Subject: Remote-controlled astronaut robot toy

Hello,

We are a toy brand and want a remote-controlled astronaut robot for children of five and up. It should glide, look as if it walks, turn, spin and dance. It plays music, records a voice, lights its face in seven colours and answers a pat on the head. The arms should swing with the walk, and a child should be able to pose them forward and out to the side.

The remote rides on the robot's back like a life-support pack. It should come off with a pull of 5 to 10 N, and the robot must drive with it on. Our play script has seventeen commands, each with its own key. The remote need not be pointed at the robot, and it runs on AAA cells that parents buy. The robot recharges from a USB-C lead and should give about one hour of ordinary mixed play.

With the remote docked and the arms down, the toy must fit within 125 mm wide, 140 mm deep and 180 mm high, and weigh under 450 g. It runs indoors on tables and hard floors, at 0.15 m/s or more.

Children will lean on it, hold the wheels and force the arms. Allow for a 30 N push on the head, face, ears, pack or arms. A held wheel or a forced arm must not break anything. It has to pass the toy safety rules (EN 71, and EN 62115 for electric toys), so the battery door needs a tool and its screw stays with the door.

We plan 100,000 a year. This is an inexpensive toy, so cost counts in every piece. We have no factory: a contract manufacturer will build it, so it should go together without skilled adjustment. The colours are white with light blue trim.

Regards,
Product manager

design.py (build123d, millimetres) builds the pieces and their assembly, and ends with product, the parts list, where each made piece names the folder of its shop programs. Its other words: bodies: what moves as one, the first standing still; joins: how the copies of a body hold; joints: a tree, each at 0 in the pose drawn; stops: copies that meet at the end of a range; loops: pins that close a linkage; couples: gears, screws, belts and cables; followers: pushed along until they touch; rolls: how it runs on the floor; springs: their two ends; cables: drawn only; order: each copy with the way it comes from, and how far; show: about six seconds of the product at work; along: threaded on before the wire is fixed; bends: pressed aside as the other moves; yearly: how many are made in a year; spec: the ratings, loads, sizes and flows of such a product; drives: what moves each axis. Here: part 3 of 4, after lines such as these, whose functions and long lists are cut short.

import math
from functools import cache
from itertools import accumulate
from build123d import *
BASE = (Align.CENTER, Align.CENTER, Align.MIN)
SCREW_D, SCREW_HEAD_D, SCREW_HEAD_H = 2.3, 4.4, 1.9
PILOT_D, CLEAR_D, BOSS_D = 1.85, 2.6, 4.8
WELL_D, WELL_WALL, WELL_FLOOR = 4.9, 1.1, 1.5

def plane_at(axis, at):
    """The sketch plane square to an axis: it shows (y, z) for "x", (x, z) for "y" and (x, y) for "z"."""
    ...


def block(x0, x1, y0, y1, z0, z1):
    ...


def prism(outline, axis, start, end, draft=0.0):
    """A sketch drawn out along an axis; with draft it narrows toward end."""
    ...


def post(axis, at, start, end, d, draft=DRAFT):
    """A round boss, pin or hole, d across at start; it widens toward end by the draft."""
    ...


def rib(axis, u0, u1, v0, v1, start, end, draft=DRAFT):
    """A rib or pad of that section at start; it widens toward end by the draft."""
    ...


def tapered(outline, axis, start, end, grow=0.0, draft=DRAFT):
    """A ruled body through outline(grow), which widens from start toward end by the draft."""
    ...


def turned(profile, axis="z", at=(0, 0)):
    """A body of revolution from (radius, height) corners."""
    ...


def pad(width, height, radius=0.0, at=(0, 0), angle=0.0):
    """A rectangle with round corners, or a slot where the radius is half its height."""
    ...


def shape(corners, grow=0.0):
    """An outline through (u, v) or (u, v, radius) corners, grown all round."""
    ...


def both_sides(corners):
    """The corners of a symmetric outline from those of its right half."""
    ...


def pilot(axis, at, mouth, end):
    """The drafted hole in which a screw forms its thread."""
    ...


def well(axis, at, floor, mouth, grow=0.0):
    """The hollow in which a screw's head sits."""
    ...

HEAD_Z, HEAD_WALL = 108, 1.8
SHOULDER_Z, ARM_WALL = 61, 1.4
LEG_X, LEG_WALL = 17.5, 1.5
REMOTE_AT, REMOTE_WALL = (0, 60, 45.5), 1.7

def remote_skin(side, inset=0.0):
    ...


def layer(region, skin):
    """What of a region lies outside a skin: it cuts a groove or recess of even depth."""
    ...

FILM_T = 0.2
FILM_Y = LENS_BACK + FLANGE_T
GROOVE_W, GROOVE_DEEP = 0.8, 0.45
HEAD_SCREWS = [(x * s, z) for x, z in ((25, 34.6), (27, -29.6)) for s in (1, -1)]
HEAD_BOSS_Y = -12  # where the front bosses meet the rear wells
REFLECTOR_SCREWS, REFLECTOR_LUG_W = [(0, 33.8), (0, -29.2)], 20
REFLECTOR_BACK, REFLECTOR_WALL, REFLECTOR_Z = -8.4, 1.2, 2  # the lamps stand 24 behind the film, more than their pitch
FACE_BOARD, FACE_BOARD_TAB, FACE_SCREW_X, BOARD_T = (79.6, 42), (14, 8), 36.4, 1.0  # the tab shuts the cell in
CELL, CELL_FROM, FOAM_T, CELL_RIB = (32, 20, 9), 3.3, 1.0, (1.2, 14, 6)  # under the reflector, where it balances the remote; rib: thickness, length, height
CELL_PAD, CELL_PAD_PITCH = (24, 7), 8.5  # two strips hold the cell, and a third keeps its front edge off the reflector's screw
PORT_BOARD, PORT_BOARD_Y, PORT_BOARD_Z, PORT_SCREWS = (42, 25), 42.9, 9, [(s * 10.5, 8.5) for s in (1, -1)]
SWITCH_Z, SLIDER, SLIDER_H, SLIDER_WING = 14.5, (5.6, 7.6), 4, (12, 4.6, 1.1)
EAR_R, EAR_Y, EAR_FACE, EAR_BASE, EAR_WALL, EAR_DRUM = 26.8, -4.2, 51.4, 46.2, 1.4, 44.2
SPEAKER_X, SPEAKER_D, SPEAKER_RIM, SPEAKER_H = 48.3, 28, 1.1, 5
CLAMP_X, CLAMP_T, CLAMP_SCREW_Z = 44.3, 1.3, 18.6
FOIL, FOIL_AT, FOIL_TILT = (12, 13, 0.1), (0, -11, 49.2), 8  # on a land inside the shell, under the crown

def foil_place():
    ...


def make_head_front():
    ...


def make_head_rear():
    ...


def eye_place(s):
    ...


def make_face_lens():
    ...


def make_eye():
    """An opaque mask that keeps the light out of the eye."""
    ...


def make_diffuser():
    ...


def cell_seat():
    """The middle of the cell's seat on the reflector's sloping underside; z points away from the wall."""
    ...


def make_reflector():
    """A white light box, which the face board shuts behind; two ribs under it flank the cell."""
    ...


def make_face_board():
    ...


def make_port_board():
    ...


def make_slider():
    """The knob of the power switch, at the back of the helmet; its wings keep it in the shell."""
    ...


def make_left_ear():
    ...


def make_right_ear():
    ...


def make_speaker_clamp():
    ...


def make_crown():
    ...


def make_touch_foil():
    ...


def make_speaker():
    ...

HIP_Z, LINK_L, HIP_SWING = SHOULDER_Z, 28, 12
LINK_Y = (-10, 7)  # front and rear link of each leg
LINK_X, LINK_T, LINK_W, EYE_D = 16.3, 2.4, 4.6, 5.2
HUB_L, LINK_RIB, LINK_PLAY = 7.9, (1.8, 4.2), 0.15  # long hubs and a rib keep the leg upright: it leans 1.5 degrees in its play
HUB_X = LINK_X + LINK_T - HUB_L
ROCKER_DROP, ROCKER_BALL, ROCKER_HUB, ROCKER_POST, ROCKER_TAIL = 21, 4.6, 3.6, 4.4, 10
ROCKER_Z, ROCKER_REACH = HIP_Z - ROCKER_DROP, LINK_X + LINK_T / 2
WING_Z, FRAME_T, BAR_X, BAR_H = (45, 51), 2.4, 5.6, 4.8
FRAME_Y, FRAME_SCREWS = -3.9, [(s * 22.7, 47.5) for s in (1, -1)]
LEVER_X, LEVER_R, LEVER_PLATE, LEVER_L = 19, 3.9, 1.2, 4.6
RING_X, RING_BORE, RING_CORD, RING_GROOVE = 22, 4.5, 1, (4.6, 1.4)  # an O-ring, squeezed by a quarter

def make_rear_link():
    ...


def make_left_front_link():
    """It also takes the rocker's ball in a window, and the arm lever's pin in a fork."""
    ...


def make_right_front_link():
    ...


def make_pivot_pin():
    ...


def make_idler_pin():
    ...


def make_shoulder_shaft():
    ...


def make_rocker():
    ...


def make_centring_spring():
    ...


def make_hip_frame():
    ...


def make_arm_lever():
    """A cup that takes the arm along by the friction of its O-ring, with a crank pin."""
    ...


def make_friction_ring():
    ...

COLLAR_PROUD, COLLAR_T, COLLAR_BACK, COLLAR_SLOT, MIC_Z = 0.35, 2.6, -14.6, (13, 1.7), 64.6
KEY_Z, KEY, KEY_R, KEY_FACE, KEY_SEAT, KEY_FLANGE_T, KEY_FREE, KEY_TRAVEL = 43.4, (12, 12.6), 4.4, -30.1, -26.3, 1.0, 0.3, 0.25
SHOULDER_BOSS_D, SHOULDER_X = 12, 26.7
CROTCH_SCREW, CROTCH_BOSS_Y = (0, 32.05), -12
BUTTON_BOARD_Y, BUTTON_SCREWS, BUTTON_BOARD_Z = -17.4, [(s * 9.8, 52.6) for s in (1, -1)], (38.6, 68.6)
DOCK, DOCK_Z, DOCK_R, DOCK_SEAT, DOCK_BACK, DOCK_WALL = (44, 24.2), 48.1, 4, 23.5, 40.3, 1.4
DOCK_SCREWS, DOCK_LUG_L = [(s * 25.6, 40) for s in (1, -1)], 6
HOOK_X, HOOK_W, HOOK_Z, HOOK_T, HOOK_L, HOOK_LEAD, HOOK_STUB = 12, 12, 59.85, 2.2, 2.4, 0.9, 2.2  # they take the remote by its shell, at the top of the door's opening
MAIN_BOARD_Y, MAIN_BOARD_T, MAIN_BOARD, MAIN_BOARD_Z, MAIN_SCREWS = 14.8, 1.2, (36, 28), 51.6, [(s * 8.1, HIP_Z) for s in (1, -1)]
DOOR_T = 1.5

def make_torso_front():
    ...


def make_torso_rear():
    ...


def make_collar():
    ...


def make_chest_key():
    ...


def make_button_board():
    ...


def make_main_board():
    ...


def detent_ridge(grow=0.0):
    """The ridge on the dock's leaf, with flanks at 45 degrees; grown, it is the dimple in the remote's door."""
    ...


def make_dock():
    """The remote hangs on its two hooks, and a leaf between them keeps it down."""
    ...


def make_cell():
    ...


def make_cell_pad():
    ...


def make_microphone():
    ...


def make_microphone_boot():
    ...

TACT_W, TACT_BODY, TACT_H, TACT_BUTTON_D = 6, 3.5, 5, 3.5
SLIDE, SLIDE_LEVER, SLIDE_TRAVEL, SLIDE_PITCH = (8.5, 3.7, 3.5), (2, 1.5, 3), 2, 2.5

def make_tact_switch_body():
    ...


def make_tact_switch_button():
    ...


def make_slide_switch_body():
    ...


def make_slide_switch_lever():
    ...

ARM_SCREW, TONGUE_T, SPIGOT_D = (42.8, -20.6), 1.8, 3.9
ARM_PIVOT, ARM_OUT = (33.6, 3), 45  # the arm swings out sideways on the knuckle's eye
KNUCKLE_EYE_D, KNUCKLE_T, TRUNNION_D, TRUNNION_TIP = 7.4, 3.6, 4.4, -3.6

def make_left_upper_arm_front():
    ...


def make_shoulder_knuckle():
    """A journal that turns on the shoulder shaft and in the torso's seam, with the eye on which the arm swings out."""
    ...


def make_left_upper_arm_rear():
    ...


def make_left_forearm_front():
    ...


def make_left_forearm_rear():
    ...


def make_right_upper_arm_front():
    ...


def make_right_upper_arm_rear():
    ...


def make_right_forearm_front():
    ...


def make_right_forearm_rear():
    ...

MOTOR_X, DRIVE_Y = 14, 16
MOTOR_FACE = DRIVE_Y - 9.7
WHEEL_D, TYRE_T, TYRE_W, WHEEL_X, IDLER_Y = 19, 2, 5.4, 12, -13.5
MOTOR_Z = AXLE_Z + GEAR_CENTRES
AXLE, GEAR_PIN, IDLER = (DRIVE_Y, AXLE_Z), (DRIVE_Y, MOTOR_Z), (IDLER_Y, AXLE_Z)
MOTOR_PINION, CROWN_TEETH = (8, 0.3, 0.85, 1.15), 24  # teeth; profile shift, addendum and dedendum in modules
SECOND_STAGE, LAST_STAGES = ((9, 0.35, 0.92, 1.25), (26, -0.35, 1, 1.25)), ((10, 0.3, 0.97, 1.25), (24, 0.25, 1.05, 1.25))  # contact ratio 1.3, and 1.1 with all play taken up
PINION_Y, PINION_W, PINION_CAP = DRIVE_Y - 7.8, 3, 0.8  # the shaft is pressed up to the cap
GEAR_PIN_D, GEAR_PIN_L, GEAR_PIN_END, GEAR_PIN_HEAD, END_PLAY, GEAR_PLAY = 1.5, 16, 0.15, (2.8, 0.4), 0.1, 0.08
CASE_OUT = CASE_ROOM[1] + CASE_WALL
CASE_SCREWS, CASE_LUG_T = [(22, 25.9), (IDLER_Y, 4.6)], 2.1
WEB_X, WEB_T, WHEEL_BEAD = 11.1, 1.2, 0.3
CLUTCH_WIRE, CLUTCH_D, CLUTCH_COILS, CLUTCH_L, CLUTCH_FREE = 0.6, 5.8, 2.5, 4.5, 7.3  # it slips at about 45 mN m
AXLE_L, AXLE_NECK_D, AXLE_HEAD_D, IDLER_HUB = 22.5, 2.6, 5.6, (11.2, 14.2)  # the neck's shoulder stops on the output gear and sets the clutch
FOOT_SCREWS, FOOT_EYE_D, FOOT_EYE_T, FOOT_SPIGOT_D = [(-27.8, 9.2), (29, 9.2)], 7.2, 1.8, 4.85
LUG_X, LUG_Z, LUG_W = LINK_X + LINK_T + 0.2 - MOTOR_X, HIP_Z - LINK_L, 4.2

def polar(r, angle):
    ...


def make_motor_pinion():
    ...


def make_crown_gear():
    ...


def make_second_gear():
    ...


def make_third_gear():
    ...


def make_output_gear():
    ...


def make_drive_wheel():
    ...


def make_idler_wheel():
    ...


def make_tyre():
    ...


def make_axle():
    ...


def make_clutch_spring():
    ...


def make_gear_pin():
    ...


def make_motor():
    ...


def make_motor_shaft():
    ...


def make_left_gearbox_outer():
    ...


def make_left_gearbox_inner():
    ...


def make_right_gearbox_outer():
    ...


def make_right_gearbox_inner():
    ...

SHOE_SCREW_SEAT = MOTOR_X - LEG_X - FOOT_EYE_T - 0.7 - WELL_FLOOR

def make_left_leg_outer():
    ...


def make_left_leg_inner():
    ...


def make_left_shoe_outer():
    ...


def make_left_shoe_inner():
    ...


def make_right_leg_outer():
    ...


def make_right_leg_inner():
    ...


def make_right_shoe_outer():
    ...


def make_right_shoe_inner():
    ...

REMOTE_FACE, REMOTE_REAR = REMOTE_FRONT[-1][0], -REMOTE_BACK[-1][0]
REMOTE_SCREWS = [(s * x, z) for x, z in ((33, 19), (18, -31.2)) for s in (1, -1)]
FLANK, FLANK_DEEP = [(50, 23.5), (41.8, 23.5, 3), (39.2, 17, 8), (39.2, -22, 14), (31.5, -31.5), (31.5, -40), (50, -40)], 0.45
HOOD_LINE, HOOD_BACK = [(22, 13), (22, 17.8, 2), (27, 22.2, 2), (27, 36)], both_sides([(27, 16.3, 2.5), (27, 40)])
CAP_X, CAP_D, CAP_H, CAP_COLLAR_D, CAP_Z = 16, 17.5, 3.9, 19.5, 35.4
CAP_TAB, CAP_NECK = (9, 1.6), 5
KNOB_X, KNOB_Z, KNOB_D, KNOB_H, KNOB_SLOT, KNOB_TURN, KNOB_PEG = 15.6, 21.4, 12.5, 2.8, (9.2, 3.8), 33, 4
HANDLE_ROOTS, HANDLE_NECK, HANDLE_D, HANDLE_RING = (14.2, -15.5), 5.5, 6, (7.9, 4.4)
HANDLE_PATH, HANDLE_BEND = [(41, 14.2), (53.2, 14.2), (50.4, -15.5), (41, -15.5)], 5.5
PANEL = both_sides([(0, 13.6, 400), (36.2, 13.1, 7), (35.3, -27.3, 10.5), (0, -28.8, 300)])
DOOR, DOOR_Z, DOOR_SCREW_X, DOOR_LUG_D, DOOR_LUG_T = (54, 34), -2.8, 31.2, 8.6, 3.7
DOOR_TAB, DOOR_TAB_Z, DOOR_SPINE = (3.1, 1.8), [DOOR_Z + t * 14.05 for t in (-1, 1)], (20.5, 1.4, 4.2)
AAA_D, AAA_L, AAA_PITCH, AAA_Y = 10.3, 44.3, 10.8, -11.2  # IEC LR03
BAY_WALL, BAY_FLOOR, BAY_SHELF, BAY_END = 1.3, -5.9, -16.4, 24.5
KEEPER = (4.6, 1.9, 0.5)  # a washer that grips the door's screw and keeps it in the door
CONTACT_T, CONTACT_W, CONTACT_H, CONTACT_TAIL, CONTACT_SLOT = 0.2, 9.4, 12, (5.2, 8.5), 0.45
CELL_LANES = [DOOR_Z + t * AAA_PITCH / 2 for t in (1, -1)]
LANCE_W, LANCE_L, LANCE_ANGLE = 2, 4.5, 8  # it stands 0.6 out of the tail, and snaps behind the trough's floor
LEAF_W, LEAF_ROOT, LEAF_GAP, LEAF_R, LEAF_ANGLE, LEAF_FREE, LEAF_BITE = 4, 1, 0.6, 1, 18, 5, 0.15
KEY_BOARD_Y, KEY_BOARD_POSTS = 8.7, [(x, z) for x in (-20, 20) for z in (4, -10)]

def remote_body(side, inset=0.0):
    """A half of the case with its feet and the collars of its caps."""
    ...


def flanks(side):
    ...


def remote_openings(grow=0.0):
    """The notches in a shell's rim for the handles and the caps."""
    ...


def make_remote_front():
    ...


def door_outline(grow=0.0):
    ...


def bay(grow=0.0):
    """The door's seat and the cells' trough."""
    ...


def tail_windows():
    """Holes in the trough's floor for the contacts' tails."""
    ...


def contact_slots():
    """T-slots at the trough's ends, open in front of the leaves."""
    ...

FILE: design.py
def door_tab_windows(grow=0.0):
    x, half = -DOOR[0] / 2 - 0.1, DOOR_TAB[0] / 2 + 0.2 + grow
    end, under, root, top = x - DOOR_TAB[1] - 0.5 - grow, REMOTE_REAR + REMOTE_WALL - grow, 0.2 - BAY_END, BAY_SHELF + BAY_WALL + 0.2
    section = shape([(end, under), (x, under), (x, under - 0.4), (root, under - 0.4), (root, top), (end, top)])
    return [prism(section, "z", z - half, z + half) for z in DOOR_TAB_Z]


def hook_rooms(grow=0.0):
    """Windows in the door's seat, through which the dock's hooks reach behind the shell."""
    edge, wall, half = HOOK_Z - REMOTE_AT[2], REMOTE_REAR + REMOTE_WALL - grow, HOOK_W / 2 + 0.2 + grow
    low, top, back = edge - HOOK_STUB - HOOK_L - 0.25, edge + HOOK_L + 0.5 + grow, BAY_SHELF + BAY_WALL + 0.2
    section = shape([(REMOTE_REAR - 1, low), (back, low), (back, top), (wall, top), (wall, edge), (REMOTE_REAR - 1, edge)])
    return [prism(section, "x", s * HOOK_X - half, s * HOOK_X + half) for s in (1, -1)]


def remote_wells(grow=0.0):
    return [well("y", at, -0.8 - WELL_FLOOR, -22, grow) for at in REMOTE_SCREWS]

def make_remote_rear():
    lug = (DOOR_SCREW_X, DOOR_Z)
    inside = [*bay(BAY_WALL), *[post("y", at, 0, -22, WELL_D + 2 * WELL_WALL, 0.6) for at in REMOTE_SCREWS], post("y", lug, -8.4, -17, BOSS_D), post("y", lug, -13.9, -17, KEEPER[0] + 2.6)]
    beside = HOOK_W / 2 + 0.9  # ribs beside the dock's hooks
    inside += [rib("y", x - 0.6, x + 0.6, DOOR_Z + AAA_PITCH, 33, -13, -19) for x in (s * HOOK_X + t * beside for s in (1, -1) for t in (1, -1))]
    inside += [rib("y", x - 3, x + 3, z, -40, -0.6, -22) for x, z in REMOTE_SCREWS if z < 0]
    inside.append(rib("y", BAY_END, DOOR_SCREW_X, DOOR_Z - 2, DOOR_Z + 2, REMOTE_REAR + DOOR_LUG_T + 1, -19))
    with BuildPart() as shell:
        add(remote_body(-1))
        add([*flanks(-1), layer(prism(shape(HOOD_BACK), "y", -11, -21), remote_skin(-1, GROOVE_DEEP))], mode=Mode.SUBTRACT)
        add(remote_body(-1, REMOTE_WALL).cut(*inside), mode=Mode.SUBTRACT)
        add([post("y", at, KEY_BOARD_Y, BAY_FLOOR + 0.5, 2.6) for at in KEY_BOARD_POSTS])
        add(remote_openings(), mode=Mode.SUBTRACT)
        for cut in (*bay(), *contact_slots(), *tail_windows(), *door_tab_windows(), *hook_rooms()):
            add(cut, mode=Mode.SUBTRACT)
        add([*remote_wells(), pilot("y", lug, -16, -8), post("y", lug, REMOTE_REAR + DOOR_LUG_T + KEEPER[2] + 0.1, -16, KEEPER[0] + 0.3, 0)], mode=Mode.SUBTRACT)
        add([post("y", at, 0, -4, CLEAR_D, 0) for at in REMOTE_SCREWS], mode=Mode.SUBTRACT)
        add([post("y", at, -0.8, 0, SPIGOT_D + 0.1, 6) for at in REMOTE_SCREWS], mode=Mode.SUBTRACT)
    return shell.part


def make_battery_door():
    inner, lug, edge = REMOTE_REAR + DOOR_T, (DOOR_SCREW_X, DOOR_Z), -DOOR[0] / 2
    with BuildPart() as door:
        add(prism(door_outline(), "y", inner, REMOTE_REAR))
        add(post("y", lug, REMOTE_REAR + DOOR_LUG_T, inner, WELL_D + 2 * WELL_WALL - 0.1))
        add([rib("y", s * 19 - 0.6, s * 19 + 0.6, DOOR_Z - 9, DOOR_Z + 9, AAA_Y - AAA_D / 2 - 0.1, inner) for s in (1, -1)])
        reach, width, height = DOOR_SPINE  # between the cells
        add(rib("y", -reach, reach, DOOR_Z - width / 2, DOOR_Z + width / 2, inner + height, inner))
        tab = shape([(edge + 2, inner - 0.5), (edge + 1.8, inner + 1.7), (edge - DOOR_TAB[1], inner + 1.7), (edge - DOOR_TAB[1], inner + 0.35), (edge + 0.1, inner + 0.25), (edge + 0.1, inner - 0.5)])
        add([prism(tab, "z", z - DOOR_TAB[0] / 2, z + DOOR_TAB[0] / 2) for z in DOOR_TAB_Z])
        add([well("y", lug, REMOTE_REAR + DOOR_LUG_T - WELL_FLOOR, -20), post("y", lug, -20, -14, CLEAR_D, 0)], mode=Mode.SUBTRACT)
        add(hook_rooms(), mode=Mode.SUBTRACT)  # notches that pass the dock's hooks
        add(detent_ridge(0.1).translate(-Vector(REMOTE_AT)), mode=Mode.SUBTRACT)
    return door.part


def make_screw_keeper():
    with BuildPart() as washer:
        Cylinder(KEEPER[0] / 2, KEEPER[2], align=BASE)
        Cylinder(KEEPER[1] / 2, KEEPER[2], align=BASE, mode=Mode.SUBTRACT)
    return washer.part


def contact_leaves(lanes):
    """Root, lane, direction, angle, straight length and width of a leaf for each cell, on which its tip presses, and of the lance."""
    angle = math.radians(LEAF_ANGLE)
    length = (BAY_END - AAA_L / 2 + LEAF_BITE - CONTACT_T - LEAF_R * (1 - math.cos(angle))) / math.sin(angle)
    return [*[(LEAF_ROOT, y, 1, LEAF_ANGLE, length, LEAF_W) for y in lanes], (CONTACT_H + BAY_WALL + 0.2 + LANCE_L, 0, -1, LANCE_ANGLE, LANCE_L, LANCE_W)]


def contact(lanes):
    """A plate with its leaves and a tail; x runs from the door's edge through the trough's floor."""
    middle, (tail_w, tail_l) = LEAF_R + CONTACT_T / 2, CONTACT_TAIL
    with BuildPart() as plate:
        with BuildSketch():
            add(pad(CONTACT_H, max(lanes) - min(lanes) + CONTACT_W, 0.5, (CONTACT_H / 2, 0)))
            add(pad(tail_l + 1, tail_w, 0.5, (CONTACT_H + tail_l / 2 - 0.5, 0)))
            for root, y, way, angle, length, width in contact_leaves(lanes):
                reach = middle * math.radians(angle) + length + LEAF_GAP
                add(pad(reach, width + 2 * LEAF_GAP, 0, (root + way * reach / 2, y)), mode=Mode.SUBTRACT)
        extrude(amount=CONTACT_T)
        for root, y, way, angle, length, width in contact_leaves(lanes):
            with BuildSketch(plane_at("y", y)):
                with BuildLine():
                    bend = JernArc((root, CONTACT_T / 2), (way, 0), middle, angle)
                    PolarLine(bend @ 1, way * length, angle)
                trace(line_width=CONTACT_T)
            extrude(amount=width / 2, both=True)
    return plate.part


def make_cell_contact():
    return contact([0])


def make_bridge_contact():
    return contact([-AAA_PITCH / 2, AAA_PITCH / 2])


def make_aaa_cell():
    r = AAA_D / 2
    with BuildPart() as cell:
        add(turned([(0, 0), (r - 0.4, 0), (r, 0.5), (r, 42.6), (r - 0.4, 43.1), (1.85, 43.1), (1.85, AAA_L), (0, AAA_L)]))
    return cell.part


def make_handle():
    r, half = HANDLE_RING[0] / 2, HANDLE_RING[1] / 2
    ring = turned([(0, -half), (r - 0.9, -half), (r - 0.15, 0.25 - half), (r, 0.6 - half), (r, half - 0.6), (r - 0.15, half - 0.25), (r - 0.9, half), (0, half)])
    elbow = turned([(0, -2.2), (r - 0.7, -2.2), (r + 0.15, 1.4), (r - 0.9, 1.8), (0, 1.8)])
    with BuildPart() as handle:
        with BuildLine(Plane.XZ) as path:
            FilletPolyline(*[(max(x, 44.5), z) for x, z in HANDLE_PATH], radius=HANDLE_BEND)
        hose = path.wire()
        with BuildSketch(hose ^ 0):
            Circle(HANDLE_D / 2)
        sweep(path=hose)
        for k in (-1, 0, 1):
            add((hose ^ (0.53 + k * 6.7 / hose.length)) * ring)
        for at, way in ((0.115, 1), (0.235, 1), (0.835, -1)):
            add(Plane(hose @ at, z_dir=(hose % at) * -way).location * elbow)
        for z in HANDLE_ROOTS:
            root = turned([(0, 41), (6.5, 41), (6.5, 44.6), (5.9, 45.8), (4.4, 46.7), (0, 46.9)], "x", (0, z))
            flange = post("x", (0, z), 41 - abs(z) / 60, 44, HANDLE_NECK + 3, 0)  # trapped behind the seam
            add([root.cut(*[remote_skin(side, FLANK_DEEP - 0.09) for side in (1, -1)]), post("x", (0, z), 41.5, 45.5, HANDLE_NECK - 0.06, 0)])
            add([flange & remote_skin(side, REMOTE_WALL + 0.14) for side in (1, -1)])
    return handle.part


def make_cap():
    r, wall, (width, t) = CAP_D / 2, 1.3, CAP_TAB
    with BuildPart() as cap:
        with BuildSketch(Plane.XZ):
            add(shape([(-r, 0), (r, 0), (r - 0.1, 2.3, 1.4), (0, CAP_H + 0.5, 21), (0.1 - r, 2.3, 1.4)]))
            split(bisect_by=Plane.YZ)
        revolve(axis=Axis.Z)
        add([prism(pad(0.9, 1, 0, (y, CAP_H + 0.15 - y * y / 42)), "x", -r, r) for y in (-3.2, 0, 3.2)], mode=Mode.SUBTRACT)  # grip lines
        add(turned([(0, 0), (r - wall, 0), (r - wall - 0.1, 1.1), (3, CAP_H - 1.8), (0, CAP_H - 1.6)]), mode=Mode.SUBTRACT)
        add(rib("z", -width / 2, width / 2, 0.05 - t / 2, t / 2 - 0.05, -REMOTE_WALL - 1.6, 2.4, 0.55))
        add(cap_notches(), mode=Mode.SUBTRACT)
    return cap.part


def cap_notches():
    return [block(s * CAP_NECK / 2, s * 6, -3, 3, -REMOTE_WALL - 0.1, 0) for s in (1, -1)]


def make_knob():
    r = KNOB_D / 2
    with BuildPart() as knob:
        add(turned([(0, -3.2), (KNOB_PEG / 2 - 0.3, -3.2), (KNOB_PEG / 2, -2.8), (KNOB_PEG / 2, 0), (r, 0), (r - 0.05, KNOB_H - 0.7), (r - 0.7, KNOB_H), (0, KNOB_H)]))
        extrude(plane_at("z", KNOB_H) * pad(*KNOB_SLOT, KNOB_SLOT[1] / 2), -1.5, taper=12, mode=Mode.SUBTRACT)
        add(post("z", (0, 0), -0.3, -3.2, 1.6), mode=Mode.SUBTRACT)
    return knob.part


# ---------------------------------------------------------------- remote: keypad (seen from the keys' side; z is the remote's y)
PANEL_FACE, PANEL_BACK, PANEL_DISH, PANEL_DISH_DEEP, PANEL_MIDDLE = 16.2, 13.8, (22.4, 28), 0.8, -6.4
PANEL_SCREWS = [(s * x, z) for x, z in ((14.6, 9.2), (9.5, -23.6)) for s in (1, -1)]
KEY_TOP, KEY_RIM, KEY_RIM_T, KEY_STROKE, PLUNGER_D, PLUNGER_TOP, MAT_T = 17.3, 0.6, 0.9, 0.8, 3, 15.5, 0.8
PILL_D, PILL_T = 2.5, 0.5
KEY_SHAPES = {"arrow": [(0, -4.9, 2.2), (5.3, 2.1, 2.3), (0, 3.9, 7), (-5.3, 2.1, 2.3)],
              "function": [(-3.85, 2.75, 0.9), (-3.85, -2.75, 3.7), (3.85, -2.75, 3.7), (3.85, 2.75, 0.9)],
              "power": [(-4, -4, 1.8), (4, -4, 1.8), (4, 4, 1.8), (-4, 4, 1.8)],
              "left foot": [(-4.7, 6, 4), (-3.6, -7.4, 2.2), (1.5, -7.4, 2.2), (2, -2, 8), (4.9, 2.6, 3), (4, 7.7, 3)]}
KEY_SHAPES["right foot"] = [(-x, y, r) for x, y, r in KEY_SHAPES["left foot"]]
KEY_HOLLOWS = {"left foot": [(0, 0), (0.3, 4.2), (-1, -4.4)], "right foot": [(0, 0), (-0.3, 4.2), (1, -4.4)]}  # the first takes the mat's plunger
CLUSTER, CLUSTER_R, FUNCTION_KEYS, FOOT_KEYS = (24.1, 1.7), 6, (5.6, 9.4), ((27.3, -17.1), (17.9, -18))
KEYS = [("arrow", s * CLUSTER[0] + polar(CLUSTER_R, math.radians(a + 90))[0], CLUSTER[1] + polar(CLUSTER_R, math.radians(a + 90))[1], a) for s in (-1, 1) for a in (0, 90, 180, 270)]
KEYS += [("function", s * FUNCTION_KEYS[0], PANEL_MIDDLE + t * FUNCTION_KEYS[1], 90 - 90 * t) for s in (-1, 1) for t in (1, -1)]
KEYS += [("power", 0, PANEL_MIDDLE, 0)]
KEYS += [(kind, s * x, y, a) for kind, s in (("left foot", -1), ("right foot", 1)) for (x, y), a in zip(FOOT_KEYS, (0, 180))]  # kind, x, y, turn
KEY_BOARD = both_sides([(26, 25, 2), (26, 12.5, 1), (34.5, 12.5, 3), (34, -26.4, 11)])


def make_key_panel():
    tab, board = REMOTE_FACE - REMOTE_WALL - 0.03 - PANEL_BACK, KEY_BOARD_Y + BOARD_T
    with BuildPart() as panel:
        extrude(plane_at("z", PANEL_BACK) * shape(PANEL), PANEL_FACE - PANEL_BACK)
        with BuildSketch(plane_at("z", PANEL_BACK)):  # tabs behind the shell
            for s in (1, -1):
                add([pad(8, 3, 0.5, (s * 24, 13.2)), pad(3, 10, 0.5, (s * 35.4, -2))])
            add(pad(12, 3, 0.5, (0, -27.9)))
        extrude(amount=tab)
        extrude(plane_at("z", PANEL_FACE) * pad(*PANEL_DISH, 2.5, (0, PANEL_MIDDLE)), -PANEL_DISH_DEEP, taper=30, mode=Mode.SUBTRACT)
        with BuildSketch(plane_at("z", PANEL_BACK)):
            for kind, x, y, turn in KEYS:
                add(Location((x, y), turn) * shape(KEY_SHAPES[kind], 0.2))
        extrude(amount=3, mode=Mode.SUBTRACT)
        add([post("z", at, board, PANEL_BACK, BOSS_D) for at in PANEL_SCREWS])
        add([pilot("z", at, board, PANEL_FACE - 0.9) for at in PANEL_SCREWS], mode=Mode.SUBTRACT)
    return panel.part


def remote_key(kind):
    with BuildPart() as key:
        add(tapered(lambda g: shape(KEY_SHAPES[kind], g), "z", KEY_TOP, PANEL_BACK, -0.06, 1))
        chamfer(key.faces().sort_by(Axis.Z)[-1].edges(), 0.35)
        extrude(plane_at("z", PANEL_BACK) * shape(KEY_SHAPES[kind], KEY_RIM), -KEY_RIM_T)
        add([post("z", at, PLUNGER_TOP, PANEL_BACK - KEY_RIM_T, PLUNGER_D + 0.1 - 0.9 * (at[1] < 0), 2) for at in KEY_HOLLOWS.get(kind, [(0, 0)])], mode=Mode.SUBTRACT)
    return key.part


def make_arrow_key():
    return remote_key("arrow")


def make_function_key():
    return remote_key("function")


def make_power_key():
    return remote_key("power")


def make_left_foot_key():
    return remote_key("left foot")


def make_right_foot_key():
    return remote_key("right foot")


def make_carbon_pill():
    with BuildPart() as pill:
        Cylinder(PILL_D / 2, PILL_T, align=BASE)
    return pill.part


def make_contact_mat():
    """Each dome carries a key, and lays a carbon pill on the board."""
    base, r, shoulder = KEY_BOARD_Y + BOARD_T, PLUNGER_D / 2, PANEL_BACK - KEY_RIM_T - KEY_STROKE
    with BuildPart() as mat:
        with BuildSketch(plane_at("z", base)):
            add(shape(both_sides([(34.2, 12, 3), (33.7, -26, 11)])))
            with Locations(*PANEL_SCREWS):
                Circle(BOSS_D / 2 + 0.1, mode=Mode.SUBTRACT)
        extrude(amount=MAT_T)
        add([turned([(0, base + 0.4), (3.6, base + 0.4), (r + 0.5, shoulder), (r, shoulder + 0.1), (r - 0.05, PLUNGER_TOP), (0, PLUNGER_TOP)], "z", (x, y)) for kind, x, y, turn in KEYS])
        add([turned([(0, base), (3.1, base), (r + 0.15, shoulder - 0.5), (PILL_D / 2 + 0.1, base + KEY_STROKE + PILL_T), (0, base + KEY_STROKE + PILL_T)], "z", (x, y)) for kind, x, y, turn in KEYS], mode=Mode.SUBTRACT)
    return mat.part


def make_key_board():
    with BuildPart() as board:
        with BuildSketch():
            add(shape(KEY_BOARD))
            with Locations(*PANEL_SCREWS):
                Circle(2.7 / 2, mode=Mode.SUBTRACT)
        extrude(amount=BOARD_T)
    return board.part


# ---------------------------------------------------------------- standard parts
@cache
def tapping_screw(length):
    r, head = SCREW_D / 2, SCREW_HEAD_D / 2
    with BuildPart() as screw:
        add(turned([(0, -length), (0.25, -length), (r, 1.84 - length), (r, 0), (head, 0), (head, 1.1), (1.45, SCREW_HEAD_H), (0, SCREW_HEAD_H)]))
        with BuildSketch(Plane.XY.offset(SCREW_HEAD_H)):  # cross recess
            Rectangle(2.4, 0.55)
            Rectangle(0.55, 2.4)
        extrude(amount=-1, mode=Mode.SUBTRACT)
    return screw.part


def make_washer():
    with BuildPart() as washer:
        Cylinder(6 / 2, 0.5, align=BASE)
        Cylinder(2.7 / 2, 0.5, align=BASE, mode=Mode.SUBTRACT)
    return washer.part


# ---------------------------------------------------------------- places
SIDES = (1, -1)  # the robot's left, then its right
X, Y, Z = Vector(1, 0, 0), Vector(0, 1, 0), Vector(0, 0, 1)


def facing(origin, z_dir, x_dir=None):
    return Plane(origin, x_dir=x_dir, z_dir=z_dir).location


def on_axis(s, at, x=0.0, x_dir=Z):
    """On a shaft of one foot's drive, facing outward."""
    return facing((s * (MOTOR_X + x), *at), X * s, x_dir)


def on_motor(s, y):
    return facing((s * MOTOR_X, y, MOTOR_Z), Y, Z)


def screws_at(frame, places, y, way):
    return [frame * facing((x, y, z), Y * way) for x, z in places]


HERE, HEAD, SHOULDERS, REMOTE = Location(), Pos(0, 0, HEAD_Z), Pos(0, 0, SHOULDER_Z), Pos(*REMOTE_AT)
KEYPAD = facing(REMOTE_AT, Y, -X)
FACE_BOARD_Y, FOIL_SEAT, CELL_SEAT = REFLECTOR_BACK + BOARD_T, HEAD * foil_place(), HEAD * cell_seat()
CELL_PADS = [*[Pos(0, t * CELL_PAD_PITCH / 2) for t in (1, -1)], Pos(0, CELL[1] / 2, FOAM_T + CELL[2] / 2) * Rot(-90, 0, 0)]
MAIN, PORTS = facing((0, MAIN_BOARD_Y, MAIN_BOARD_Z), Y, -X), HEAD * facing((0, PORT_BOARD_Y - BOARD_T, PORT_BOARD_Z), Y, -X)
ON_SWITCH, ON_TACT = PORTS * Pos(0, SWITCH_Z - PORT_BOARD_Z, BOARD_T), facing((0, BUTTON_BOARD_Y, KEY_Z), -Y, X)
ON_MICROPHONE = facing((0, BUTTON_BOARD_Y, MIC_Z), -Y, X)
ROCKER_SEAT = ROCKER_Z - ROCKER_HUB / 2 - 0.1

SHORT_SCREWS = {"reflector": screws_at(HEAD, REFLECTOR_SCREWS, FILM_Y + FILM_T + REFLECTOR_WALL, 1),
                "face board": screws_at(HEAD, [(s * FACE_SCREW_X, REFLECTOR_Z) for s in SIDES], FACE_BOARD_Y, 1),
                "port board": screws_at(HEAD, PORT_SCREWS, PORT_BOARD_Y - BOARD_T, -1),
                "speaker": [HEAD * facing((CLAMP_X - CLAMP_T, EAR_Y, t * CLAMP_SCREW_Z), -X) for t in (1, -1)],
                "button board": screws_at(HERE, BUTTON_SCREWS, BUTTON_BOARD_Y + BOARD_T, 1),
                "main board": screws_at(HERE, MAIN_SCREWS, MAIN_BOARD_Y + MAIN_BOARD_T, 1),
                "rocker": [facing((0, LINK_Y[0], ROCKER_SEAT - 0.5), -Z)],
                "key board": screws_at(REMOTE, PANEL_SCREWS, KEY_BOARD_Y, -1)}
CASE_SCREW_PLACES = {"head": screws_at(HEAD, HEAD_SCREWS, HEAD_BOSS_Y + WELL_FLOOR, 1),
                     "crotch": screws_at(HERE, [CROTCH_SCREW], CROTCH_BOSS_Y + WELL_FLOOR, 1),
                     "left arm": screws_at(SHOULDERS, [ARM_SCREW], TONGUE_T + 0.6 + WELL_FLOOR, 1),
                     "right arm": screws_at(SHOULDERS, [(-ARM_SCREW[0], ARM_SCREW[1])], TONGUE_T + 0.6 + WELL_FLOOR, 1),
                     "left gearbox": [facing((MOTOR_X - CASE_LUG_T, *at), -X) for at in CASE_SCREWS],
                     "right gearbox": [facing((CASE_LUG_T - MOTOR_X, *at), X) for at in CASE_SCREWS],
                     "remote": screws_at(REMOTE, REMOTE_SCREWS, -0.8 - WELL_FLOOR, -1),
                     "dock": screws_at(HERE, DOCK_SCREWS, DOCK_SEAT + WELL_FLOOR, 1),
                     "door": screws_at(REMOTE, [(DOOR_SCREW_X, DOOR_Z)], REMOTE_REAR + DOOR_LUG_T - WELL_FLOOR, -1)}
LONG_SCREWS = {"torso": screws_at(HERE, FRAME_SCREWS, FRAME_Y + FRAME_T + WELL_FLOOR, 1),
               "left shoe": [facing((LEG_X + SHOE_SCREW_SEAT, *at), -X) for at in FOOT_SCREWS],
               "right shoe": [facing((-LEG_X - SHOE_SCREW_SEAT, *at), X) for at in FOOT_SCREWS]}
PIVOT_PINS = {f"{hand} {name}": places for hand, s in (("left", 1), ("right", -1)) for name, places in (
    ("hip", [facing((s * (LINK_X + LINK_T + LINK_PLAY), y, HIP_Z), X * s) for y in LINK_Y]),
    ("ankle", [facing((s * (HUB_X - LINK_PLAY), y, LUG_Z), -X * s) for y in LINK_Y]))}
HALF_TURNS = (Location(), Rot(0, 0, 180))  # for the left and the right copy


def every(places):
    return [place for group in places.values() for place in group]


def key_places(wanted):
    return [KEYPAD * Location((x, y), turn) for kind, x, y, turn in KEYS if kind == wanted]


if __name__ == "__main__":
    eye, tyre, pivot_pin, rear_link, knuckle, pill = make_eye(), make_tyre(), make_pivot_pin(), make_rear_link(), make_shoulder_knuckle(), make_carbon_pill()
    handle, cap, knob, arrow_key, function_key = make_handle(), make_cap(), make_knob(), make_arrow_key(), make_function_key()
    assembly = Compound(children=[
        HERE * make_torso_front(),  # Torso front-1
        HERE * make_torso_rear(),  # Torso rear-1
        HERE * make_collar(),  # Collar-1
        HERE * make_chest_key(),  # Chest key-1
        facing((0, BUTTON_BOARD_Y + BOARD_T, 0), -Y, X) * make_button_board(),  # Button board-1
        ON_TACT * make_tact_switch_body(),  # Key switch-1
        ON_TACT * make_tact_switch_button(),  # Key switch button-1
        ON_MICROPHONE * make_microphone(),  # Microphone-1
        ON_MICROPHONE * make_microphone_boot(),  # Microphone boot-1
        MAIN * make_main_board(),  # Main board-1
        ON_SWITCH * make_slide_switch_body(),  # Power switch-1
        ON_SWITCH * make_slide_switch_lever(),  # Power switch lever-1
        ON_SWITCH * Pos(-SLIDE_TRAVEL / 2, 0, SLIDE[2] + 0.1) * make_slider(),  # Slider-1
        PORTS * make_port_board(),  # Port board-1
        *[CELL_SEAT * place * make_cell_pad() for place in CELL_PADS],  # Cell pad
        CELL_SEAT * Pos(0, 0, FOAM_T) * make_cell(),  # Lithium cell-1
        HERE * make_dock(),  # Dock-1
        HERE * make_hip_frame(),  # Hip frame-1
        Pos(0, LINK_Y[0], ROCKER_Z) * make_rocker(),  # Rocker-1
        facing((0, LINK_Y[0], ROCKER_SEAT), -Z) * make_washer(),  # Washer-1
        facing((0, LINK_Y[0] + ROCKER_TAIL, ROCKER_Z), Y) * make_centring_spring(),  # Centring spring-1
        Pos(ROCKER_REACH, LINK_Y[0], HIP_Z) * make_left_front_link(),  # Left front link-1
        Pos(-ROCKER_REACH, LINK_Y[0], HIP_Z) * make_right_front_link(),  # Right front link-1
        *[Pos(s * ROCKER_REACH, LINK_Y[1], HIP_Z) * turn * rear_link for s, turn in zip(SIDES, HALF_TURNS)],  # Rear link
        *[place * pivot_pin for place in every(PIVOT_PINS)],  # Pivot pin
        *[facing((s * LEVER_X, 0, SHOULDER_Z), X * s, -Y) * make_arm_lever() for s in SIDES],  # Arm lever
        *[facing((s * RING_X, 0, SHOULDER_Z), X * s) * make_friction_ring() for s in SIDES],  # Friction ring
        *[SHOULDERS * facing((s * ARM_PIVOT[0], (KNUCKLE_T + 0.75 * RING_CORD) / 2, ARM_PIVOT[1]), Y) * make_friction_ring() for s in SIDES],  # Friction ring
        facing((0, 0, SHOULDER_Z), X) * make_shoulder_shaft(),  # Shoulder shaft-1
        *[SHOULDERS * turn * knuckle for turn in HALF_TURNS],  # Shoulder knuckle
        SHOULDERS * make_left_upper_arm_front(),  # Left upper arm front-1
        SHOULDERS * make_left_upper_arm_rear(),  # Left upper arm rear-1
        SHOULDERS * make_left_forearm_front(),  # Left forearm front-1
        SHOULDERS * make_left_forearm_rear(),  # Left forearm rear-1
        SHOULDERS * make_right_upper_arm_front(),  # Right upper arm front-1
        SHOULDERS * make_right_upper_arm_rear(),  # Right upper arm rear-1
        SHOULDERS * make_right_forearm_front(),  # Right forearm front-1
        SHOULDERS * make_right_forearm_rear(),  # Right forearm rear-1
        HEAD * make_head_front(),  # Head front-1
        HEAD * make_head_rear(),  # Head rear-1
        HEAD * make_face_lens(),  # Face lens-1
        *[HEAD * eye_place(s).location * eye for s in SIDES],  # Eye
        HEAD * facing((0, FILM_Y + FILM_T, 0), -Y, X) * make_diffuser(),  # Diffuser-1
        HEAD * make_reflector(),  # Reflector-1
        HEAD * facing((0, FACE_BOARD_Y, REFLECTOR_Z), -Y, X) * make_face_board(),  # Face board-1
        HEAD * make_left_ear(),  # Left ear-1
        HEAD * make_right_ear(),  # Right ear-1
        HEAD * facing((SPEAKER_X, EAR_Y, 0), X, Y) * make_speaker(),  # Speaker-1
        HEAD * facing((CLAMP_X, EAR_Y, 0), X, Y) * make_speaker_clamp(),  # Speaker clamp-1
        HEAD * make_crown(),  # Crown-1
        FOIL_SEAT * make_touch_foil(),  # Touch foil-1
        Pos(LEG_X, 0, 0) * make_left_leg_outer(),  # Left leg outer-1
        Pos(LEG_X, 0, 0) * make_left_leg_inner(),  # Left leg inner-1
        Pos(LEG_X, 0, 0) * make_left_shoe_outer(),  # Left shoe outer-1
        Pos(LEG_X, 0, 0) * make_left_shoe_inner(),  # Left shoe inner-1
        Pos(-LEG_X, 0, 0) * make_right_leg_outer(),  # Right leg outer-1
        Pos(-LEG_X, 0, 0) * make_right_leg_inner(),  # Right leg inner-1
        Pos(-LEG_X, 0, 0) * make_right_shoe_outer(),  # Right shoe outer-1
        Pos(-LEG_X, 0, 0) * make_right_shoe_inner(),  # Right shoe inner-1
        Pos(MOTOR_X, 0, 0) * make_left_gearbox_outer(),  # Left gearbox outer-1
        Pos(MOTOR_X, 0, 0) * make_left_gearbox_inner(),  # Left gearbox inner-1
        Pos(-MOTOR_X, 0, 0) * make_right_gearbox_outer(),  # Right gearbox outer-1
        Pos(-MOTOR_X, 0, 0) * make_right_gearbox_inner(),  # Right gearbox inner-1
        *[on_motor(s, MOTOR_FACE) * make_motor() for s in SIDES],  # Motor
        *[on_motor(s, MOTOR_FACE) * make_motor_shaft() for s in SIDES],  # Motor shaft
        *[on_motor(s, PINION_Y) * make_motor_pinion() for s in SIDES],  # Motor pinion
        *[on_axis(s, GEAR_PIN, CASE_OUT - GEAR_PIN_L) * make_gear_pin() for s in SIDES],  # Gear pin
        *[on_axis(s, GEAR_PIN, 0, -Z) * make_crown_gear() for s in SIDES],  # Crown gear
        *[on_axis(s, AXLE) * make_second_gear() for s in SIDES],  # Second gear
        *[on_axis(s, GEAR_PIN, 0, -Z) * make_third_gear() for s in SIDES],  # Third gear
        *[on_axis(s, AXLE) * make_output_gear() for s in SIDES],  # Output gear

        *[on_axis(s, AXLE, WEB_X + CLUTCH_L) * make_axle() for s in SIDES],  # Axle
        *[on_axis(s, AXLE, WEB_X) * make_clutch_spring() for s in SIDES],  # Clutch spring
        *[on_axis(s, AXLE) * make_drive_wheel() for s in SIDES],  # Drive wheel
        *[on_axis(s, IDLER) * make_idler_wheel() for s in SIDES],  # Idler wheel
        *[on_axis(s, IDLER, IDLER_HUB[1] + END_PLAY) * make_idler_pin() for s in SIDES],  # Idler pin
        *[on_axis(s, at) * tyre for at in (AXLE, IDLER) for s in SIDES],  # Tyre
        REMOTE * make_remote_front(),  # Remote front-1
        REMOTE * make_remote_rear(),  # Remote rear-1
        REMOTE * make_battery_door(),  # Battery door-1
        REMOTE * facing((DOOR_SCREW_X, REMOTE_REAR + DOOR_LUG_T, DOOR_Z), Y) * make_screw_keeper(),  # Screw keeper-1
        *[REMOTE * turn * handle for turn in HALF_TURNS],  # Handle
        *[REMOTE * Pos(s * CAP_X, 0, CAP_Z) * cap for s in SIDES],  # Cap
        *[KEYPAD * Location((s * KNOB_X, KNOB_Z, REMOTE_FACE), s * KNOB_TURN) * knob for s in SIDES],  # Knob
        KEYPAD * make_key_panel(),  # Key panel-1
        *[place * arrow_key for place in key_places("arrow")],  # Arrow key
        *[place * function_key for place in key_places("function")],  # Function key
        *[place * make_power_key() for place in key_places("power")],  # Power key
        *[place * make_left_foot_key() for place in key_places("left foot")],  # Left foot key
        *[place * make_right_foot_key() for place in key_places("right foot")],  # Right foot key
        KEYPAD * make_contact_mat(),  # Contact mat-1
        *[KEYPAD * Pos(x, y, KEY_BOARD_Y + BOARD_T + KEY_STROKE) * pill for kind, x, y, turn in KEYS],  # Carbon pill
        KEYPAD * Pos(0, 0, KEY_BOARD_Y) * make_key_board(),  # Key board-1
        *[REMOTE * facing((-BAY_END, BAY_FLOOR - CONTACT_H, z), X, Y) * make_cell_contact() for z in CELL_LANES],  # Cell contact
        REMOTE * facing((BAY_END, BAY_FLOOR - CONTACT_H, DOOR_Z), -X, Y) * make_bridge_contact(),  # Bridge contact-1
        *[REMOTE * facing((s * AAA_L / 2, AAA_Y, z), -X * s) * make_aaa_cell() for s, z in zip(SIDES, CELL_LANES)],  # AAA cell
        *[place * tapping_screw(6) for place in every(SHORT_SCREWS)],  # Short screw
        *[place * tapping_screw(8) for place in every(CASE_SCREW_PLACES)],  # Case screw
        *[place * tapping_screw(12) for place in every(LONG_SCREWS)],  # Long screw
    ])

# ---------------------------------------------------------------- the product
WHITE, BLUE, BLACK, NATURAL, GREEN = "#f4f4f6 plastic", "#78aff5 plastic", "#17171a plastic", "#e9e4d4 plastic", "#1f7a45 plastic"
POM, HEADED = "acetal (POM)", "cold-heading steel C10C"
HANDS = (("left", "Left", 1, 1), ("right", "Right", -1, 2))  # name, piece's name, side, copy number
ARM_RANGE = [-96, 98]  # the fists meet the helmet
CHILD_N = 30  # the push of a child's hand
KEY_NAMES = [f"{kind.capitalize()} key-{sum(other[0] == kind for other in KEYS[:k + 1])}" for k, (kind, x, y, turn) in enumerate(KEYS)]
PILL_NAMES, CONTACT_NAMES = [f"Carbon pill-{k + 1}" for k in range(len(KEYS))], ["Cell contact-1", "Cell contact-2", "Bridge contact-1"]


def made(material, finish, *names, **more):
    return {name: {"folder": name.lower().replace(" ", "_"), "material": material, "finish": finish, **more} for name in names}


def handed(*names):
    return [f"{Hand} {name}" for name in names for hand, Hand, s, n in HANDS]


def named(use):
    """The copies of the screws or pins of one use."""
    for piece, places in (("Short screw", SHORT_SCREWS), ("Case screw", CASE_SCREW_PLACES), ("Long screw", LONG_SCREWS), ("Pivot pin", PIVOT_PINS)):
        uses = [key for key, group in places.items() for place in group]
        if use in uses:
            return [f"{piece}-{k}" for k, key in enumerate(uses, 1) if key == use]


def hinge(name, on, at, axis=X, **more):
    return {"name": name, "type": "hinge", "on": on, "moves": name, "at": list(at), "axis": list(axis), **more}


def slide(name, at, axis, travel, **more):
    return {"name": name, "type": "slide", "on": "torso", "moves": name, "at": list(at), "axis": list(axis), "range": [0, travel], **more}


def put(copies, way=None, travel=30, **more):
    step = {"put": [copies] if isinstance(copies, str) else copies, **more}
    return {**step, "from": list(way), "travel": travel} if way else step


def group(name, *steps):
    return {"group": name, "steps": list(steps)}


def wire(colour, *through, d=0.9):
    return {"d": d, "finish": f"{colour} plastic", "through": [[body, [round(v, 2) for v in at], list(way)] for body, at, way in through]}


bodies, joints, joins, stops, loops, couples, drives, limb_steps = {"torso": ["Torso front-1"]}, [], [], [], [], [], [], []
LAST_RATIO = LAST_STAGES[1][0] / LAST_STAGES[0][0]
for hand, Hand, s, n in HANDS:
    leg, out, x = f"{hand} leg", X * s, s * ROCKER_REACH
    gearbox, upper_arm, knuckle, front_link = f"{Hand} gearbox outer-1", f"{Hand} upper arm rear-1", f"Shoulder knuckle-{n}", f"{Hand} front link-1"
    axle, pin = (s * MOTOR_X, *AXLE), (s * MOTOR_X, *GEAR_PIN)
    bodies |= {f"{hand} hip": [front_link], f"{hand} rear link": [f"Rear link-{n}"], f"{hand} shoulder": [f"Arm lever-{n}"], f"{hand} knuckle": [knuckle, f"Friction ring-{n}"],
               f"{hand} arm": [f"{Hand} {part} {half}-1" for part in ("upper arm", "forearm") for half in ("front", "rear")] + [f"Friction ring-{n + 2}", *named(f"{hand} arm")],
               leg: [f"{Hand} {part} {half}-1" for part in ("leg", "shoe", "gearbox") for half in ("outer", "inner")] + [f"Motor-{n}", f"Gear pin-{n}", f"Idler pin-{n}"]
               + [copy for use in ("gearbox", "shoe", "ankle") for copy in named(f"{hand} {use}")],
               f"{hand} wheel": [f"{part}-{n}" for part in ("Output gear", "Axle", "Clutch spring", "Drive wheel", "Tyre")],  # the wheel slips on its ratchet when it is held
               f"{hand} idler": [f"Idler wheel-{n}", f"Tyre-{n + 2}"], f"{hand} rotor": [f"Motor shaft-{n}", f"Motor pinion-{n}"],
               **{f"{hand} {gear} gear": [f"{gear.capitalize()} gear-{n}"] for gear in ("crown", "second", "third")}}
    joints += [hinge(f"{hand} hip", "torso", (x, LINK_Y[0], HIP_Z), range=[-HIP_SWING, HIP_SWING], holds_by="load"),  # the wheel's push swings it, the spring brings it back
               hinge(f"{hand} rear link", "torso", (x, LINK_Y[1], HIP_Z)),
               hinge(leg, f"{hand} hip", (x, LINK_Y[0], LUG_Z)),
               hinge(f"{hand} shoulder", "torso", (s * LEVER_X, 0, SHOULDER_Z)),
               hinge(f"{hand} arm", f"{hand} shoulder", (s * SHOULDER_X, 0, SHOULDER_Z), moves=f"{hand} knuckle", range=ARM_RANGE, holds_by=[f"Friction ring-{n}", f"Arm lever-{n}"]),
               hinge(f"{hand} arm out", f"{hand} knuckle", (s * ARM_PIVOT[0], 0, SHOULDER_Z + ARM_PIVOT[1]), -Y * s, moves=f"{hand} arm", range=[0, ARM_OUT], holds_by=[f"Friction ring-{n + 2}", knuckle]),
               hinge(f"{hand} wheel", leg, axle), hinge(f"{hand} idler", leg, (s * (MOTOR_X + WHEEL_X), *IDLER)),
               hinge(f"{hand} third gear", leg, pin), hinge(f"{hand} second gear", leg, axle), hinge(f"{hand} crown gear", leg, pin),
               hinge(f"{hand} rotor", leg, (s * MOTOR_X, MOTOR_FACE, MOTOR_Z), Y)]
    loops += [{"between": [f"{hand} rear link", leg], "at": [x, LINK_Y[1], LUG_Z], "axis": list(X)},
              {"between": [f"{hand} hip", f"{hand} shoulder"], "type": "slot", "at": [x, -LEVER_R, SHOULDER_Z], "axis": list(X), "along": list(Y)},
              {"between": [f"{hand} hip", "rocker"], "type": "slot", "at": [x, LINK_Y[0], ROCKER_Z], "axis": list(X), "along": [s * ROCKER_DROP, 0, ROCKER_REACH]}]  # a ball that slides both ways in its window
    couples += [{"follows": f"{hand} third gear", "drive": f"{hand} wheel", "ratio": -LAST_RATIO, "between": [f"Third gear-{n}", f"Output gear-{n}"]},
                {"follows": f"{hand} second gear", "drive": f"{hand} third gear", "ratio": -LAST_RATIO, "between": [f"Second gear-{n}", f"Third gear-{n}"]},
                {"follows": f"{hand} crown gear", "drive": f"{hand} second gear", "ratio": -SECOND_STAGE[1][0] / SECOND_STAGE[0][0], "between": [f"Crown gear-{n}", f"Second gear-{n}"]},
                {"follows": f"{hand} rotor", "drive": f"{hand} crown gear", "ratio": -s * CROWN_TEETH / MOTOR_PINION[0], "between": [f"Motor pinion-{n}", f"Crown gear-{n}"]}]
    # 0.7 mN m at 10,000 rpm through 49.9 to 1 at 70%; the ratchet sets the peak
    drives.append({"joint": f"{hand} wheel", "by": [f"Motor-{n}", f"Motor shaft-{n}"], "rated": 0.024, "peak": 0.045, "speed": 1200})
    stops += [{"joint": "left hip", "at": t * s * HIP_SWING, "between": [gearbox, f"Torso {half}-1"]} for t, half in ((1, "rear"), (-1, "front"))]
    stops += [{"joint": f"{hand} arm out", "at": at, "between": [upper_arm, knuckle]} for at in (0, ARM_OUT)]
    joins += [[copy, "Hip frame-1", "press"] for copy in named(f"{hand} hip")]
    joins += [[copy, gearbox, "press"] for copy in (*named(f"{hand} ankle"), f"Idler pin-{n}", f"Gear pin-{n}")]
    joins += [[f"Tyre-{n}", f"Drive wheel-{n}", "press"], [f"Tyre-{n + 2}", f"Idler wheel-{n}", "press"]]  # they are stretched over the rim's bead
    joins += [[f"Motor pinion-{n}", f"Motor shaft-{n}", "press"], [f"Output gear-{n}", f"Axle-{n}", "press"],
              [f"{Hand} upper arm front-1", upper_arm, "glue"], [f"Eye-{n}", "Face lens-1", "glue"], [f"Knob-{n}", "Remote front-1", "glue"]]
    limb_steps += [
        group(f"{hand} wheel", put(f"Drive wheel-{n}"), put(f"Tyre-{n}", out)),
        group(f"{hand} idler", put(f"Idler wheel-{n}"), put(f"Tyre-{n + 2}", out)),
        group(f"{hand} motor", put([f"Motor-{n}", f"Motor shaft-{n}"]), put(f"Motor pinion-{n}", Y)),
        group(f"{hand} gearbox", put(gearbox), put(f"Gear pin-{n}", out), put(f"Output gear-{n}", -out), put(f"@{hand} wheel", out), put(f"Clutch spring-{n}", out), put(f"Axle-{n}", out),
              put(f"Third gear-{n}", -out), put(f"Second gear-{n}", -out), put(f"@{hand} motor", -out), put(f"Crown gear-{n}", -out), put(f"{Hand} gearbox inner-1", -out), put(named(f"{hand} gearbox"), -out),
              put(f"@{hand} idler", out), put(f"Idler pin-{n}", out), put([front_link, f"Rear link-{n}"], -out), put(named(f"{hand} ankle"), -out)),
        group(leg, put(f"{Hand} shoe outer-1"), put(f"{Hand} leg outer-1", -out), put(f"@{hand} gearbox", -out, 40), put(f"{Hand} leg inner-1", -out), put(f"{Hand} shoe inner-1", -out), put(named(f"{hand} shoe"), -out)),
        group(f"{hand} upper arm", put(upper_arm), put(f"Friction ring-{n + 2}", -Y), put(knuckle, -Y), put(f"{Hand} upper arm front-1", -Y)),
        group(f"{hand} arm", put(f"@{hand} upper arm"), put(f"{Hand} forearm front-1", -Y), put(f"{Hand} forearm rear-1", Y), put(named(f"{hand} arm"), Y), put(f"Friction ring-{n}", -out), put(f"Arm lever-{n}", -out))]

bodies |= {"rocker": ["Rocker-1"], "chest key": ["Chest key-1"], "key switch": ["Key switch button-1"], "power switch": ["Power switch lever-1", "Slider-1"], **{name.lower(): [name] for name in KEY_NAMES}}
joints += [hinge("rocker", "torso", (0, LINK_Y[0], ROCKER_Z), Z),
           slide("chest key", (0, KEY_SEAT, KEY_Z), Y, KEY_FREE + KEY_TRAVEL), slide("key switch", (0, BUTTON_BOARD_Y - TACT_BODY, KEY_Z), Y, KEY_TRAVEL),
           slide("power switch", ON_SWITCH.position, -X, SLIDE_TRAVEL)]
joints += [slide(name.lower(), (KEYPAD * Pos(x, y, PANEL_BACK)).position, -Y, KEY_STROKE) for name, (kind, x, y, turn) in zip(KEY_NAMES, KEYS)]
joins += [["Key switch-1", "Button board-1", "solder"], ["Microphone-1", "Button board-1", "solder"], ["Power switch-1", "Port board-1", "solder"],
          ["Slider-1", "Power switch lever-1", "press"], ["Shoulder shaft-1", "Hip frame-1", "press"],
          *[[name, "Remote rear-1", "snap"] for name in CONTACT_NAMES], *[["Contact mat-1", pill, "overmould"] for pill in PILL_NAMES],
          ["Microphone boot-1", "Microphone-1", "press"],  # it is stretched on
          *[[f"Cell pad-{k}", "Reflector-1", "glue"] for k in (1, 2)], *[["Lithium cell-1", f"Cell pad-{k}", "glue"] for k in (1, 2, 3)],
          ["Touch foil-1", "Head front-1", "glue"], ["Crown-1", "Head front-1", "snap"], ["Crown-1", "Head rear-1", "snap"],
          ["Battery door-1", "Dock-1", "snap"]]  # the remote slides up over the detent, off the hooks, and is taken away backward to play

# Rails. Cell: 3.7 V, 500 mAh, protected; 0.45 A on average in play, 0.9 A driving with lamps and sound, 1.9 A with both wheels held. It plugs into the port board, which charges it at 250 mA from USB-C.
# The power switch works a MOSFET there that cuts all but the charger. Five wires lead on to the face board: two a pole of the switched 3.7 V, and the 5 V.
# 5 V, 0.15 A (1 A at most), from a step-up converter on the port board: the eight lamps, their data buffer, and a 3.0 V regulator for the touch chip, with one short wire to its foil.
# Switched 3.7 V, down the neck on two wires a pole: the two motors (dual H-bridge, limited to 0.74 A each, two wires through each hip) and the amplifier. Four more neck wires: lamp data, touch, and the speaker's two.
# 3.0 V, 60 mA, on the main board: controller with its radio (wire aerial), sound memory, and the chest key and microphone (four wires). Remote: 3 V, 15 mA from two AAA cells,
# behind a resettable fuse and a MOSFET that blocks reversed cells. At the robot's boards each lead ends in a keyed plug, which is left out beside its socket
PLUG_Y, PLUG_PITCH, CELL_PLUG_PITCH = MAIN_BOARD_Y - 0.1, 1.25, 2
NECK_PLUG, CHEST_PLUG, MOTOR_PLUG, AERIAL_PAD = (0, 54.6), (13.6, 55.5), (5.5, 40.1), (-16, 44.6)  # x and z on the main board
FACE_PLUGS = {"neck": (0, -17), "port": (17, -17), "speaker": (30, -2), "foil": (0, 18)}  # x and y on the face board
CELL_PLUG = (-16.5, 1)  # x and z in the helmet
PORT_PADS, CHEST_PADS, KEY_BOARD_PADS = (2.5, 9.5), (2.5, 58), (22.5, 18.5, 4)  # pitch and z; across, up and pitch


def pins(*colours, pitch=PLUG_PITCH):
    """Each wire of a lead, with its distance from the lead's middle."""
    return [(colour, (k - (len(colours) - 1) / 2) * pitch) for k, colour in enumerate(colours)]


def into_face_board(plug, across):
    x, z = FACE_PLUGS[plug][0] + across, HEAD_Z + REFLECTOR_Z + FACE_PLUGS[plug][1]
    return [("torso", (x, FACE_BOARD_Y + y, z), -Y) for y in (8, 0.1)]


cables = []
for colour, u in pins("white", "blue", "yellow", "green", "black", "black", "red", "red"):  # plugged to the main board before that is screwed on, and to the face board while the helmet is open
    x, z = NECK_PLUG[0] + u, NECK_PLUG[1]
    cables.append(wire(colour, ("torso", (x, PLUG_Y, z), -Y), ("torso", (x, 8.5, z), -Y), ("torso", (x, 4.5, z + 5), Z), ("torso", (x, 4.5, 84), Z), *into_face_board("neck", u)))
for colour, u in pins("blue", "white"):
    cables.append(wire(colour, *[("torso", (x, EAR_Y + 2.4 * u, HEAD_Z - 9), -X) for x in (SPEAKER_X - 3.9, SPEAKER_X - 6)], ("torso", (37 + u, 3 + u, HEAD_Z - 6), (-0.5, 0.5, 0.7)), *into_face_board("speaker", u)))
cables.append(wire("yellow", ("torso", (FOIL_SEAT * Pos(0, 4, -FOIL[2])).position, -Z), ("torso", (0, 3, HEAD_Z + 27), -Z), *into_face_board("foil", -PLUG_PITCH / 2)))
for colour, u in pins("red", "red", "black", "black", "orange"):  # this lead and the cell's lie in loops, so that they are plugged with the rear shell 50 away
    x, z = u * PORT_PADS[0] / PLUG_PITCH, HEAD_Z + PORT_PADS[1]
    cables.append(wire(colour, ("torso", (x, PORT_BOARD_Y - BOARD_T, z), -Y), ("torso", (u + 2, 32, z + 11), Z), ("torso", (u + 7, 22, HEAD_Z + 38), -Y), ("torso", (u + 13, 12, z + 4), -Z), *into_face_board("port", u)))
for colour, u in pins("red", "black", pitch=CELL_PLUG_PITCH):
    tab, x, z = CELL_SEAT * Pos(-CELL[0] / 2, -5.5 + u, FOAM_T + CELL[2] / 2), CELL_PLUG[0] + u, HEAD_Z + CELL_PLUG[1]
    cables.append(wire(colour, ("torso", tab.position, -X), ("torso", (x - 4, FACE_BOARD_Y, HEAD_Z - 23.5), Y), ("torso", (x - 2, 8, HEAD_Z), Z), ("torso", (x, 16, HEAD_Z + 24), Y),
                       ("torso", (x, 25, z + 10), -Z), *[("torso", (x, PORT_BOARD_Y - BOARD_T - y, z), Y) for y in (9, 0.1)], d=1.1))
for colour, u in pins("red", "black", "orange", "grey"):  # over the hip frame, to a socket that faces up while the back is off
    x, y = CHEST_PLUG[0] + u, MAIN_BOARD_Y + MAIN_BOARD_T
    cables.append(wire(colour, ("torso", (x, y + 0.1, CHEST_PLUG[1]), Y), ("torso", (x, y + 1.9, CHEST_PLUG[1] + 6), Z), ("torso", (x - 1, y - 2, 67.4), -Y), ("torso", (10 + u, -2, 66.5), (-0.4, -1, 0)),
                       ("torso", (1.5 + u, -10, 62), (-0.3, -0.5, -1)), ("torso", (u * CHEST_PADS[0] / PLUG_PITCH, BUTTON_BOARD_Y + BOARD_T, CHEST_PADS[1]), -Y)))
cables.append(wire("white", ("torso", (AERIAL_PAD[0], MAIN_BOARD_Y + MAIN_BOARD_T, AERIAL_PAD[1]), Y), ("torso", (-16.5, 19.5, 48), Z), ("torso", (-16.5, 20.2, 57.5), Z), ("torso", (-10, 20.8, 66.5), (1, 0, 0.4))))  # the aerial: a quarter wave, whose free end lies against the back
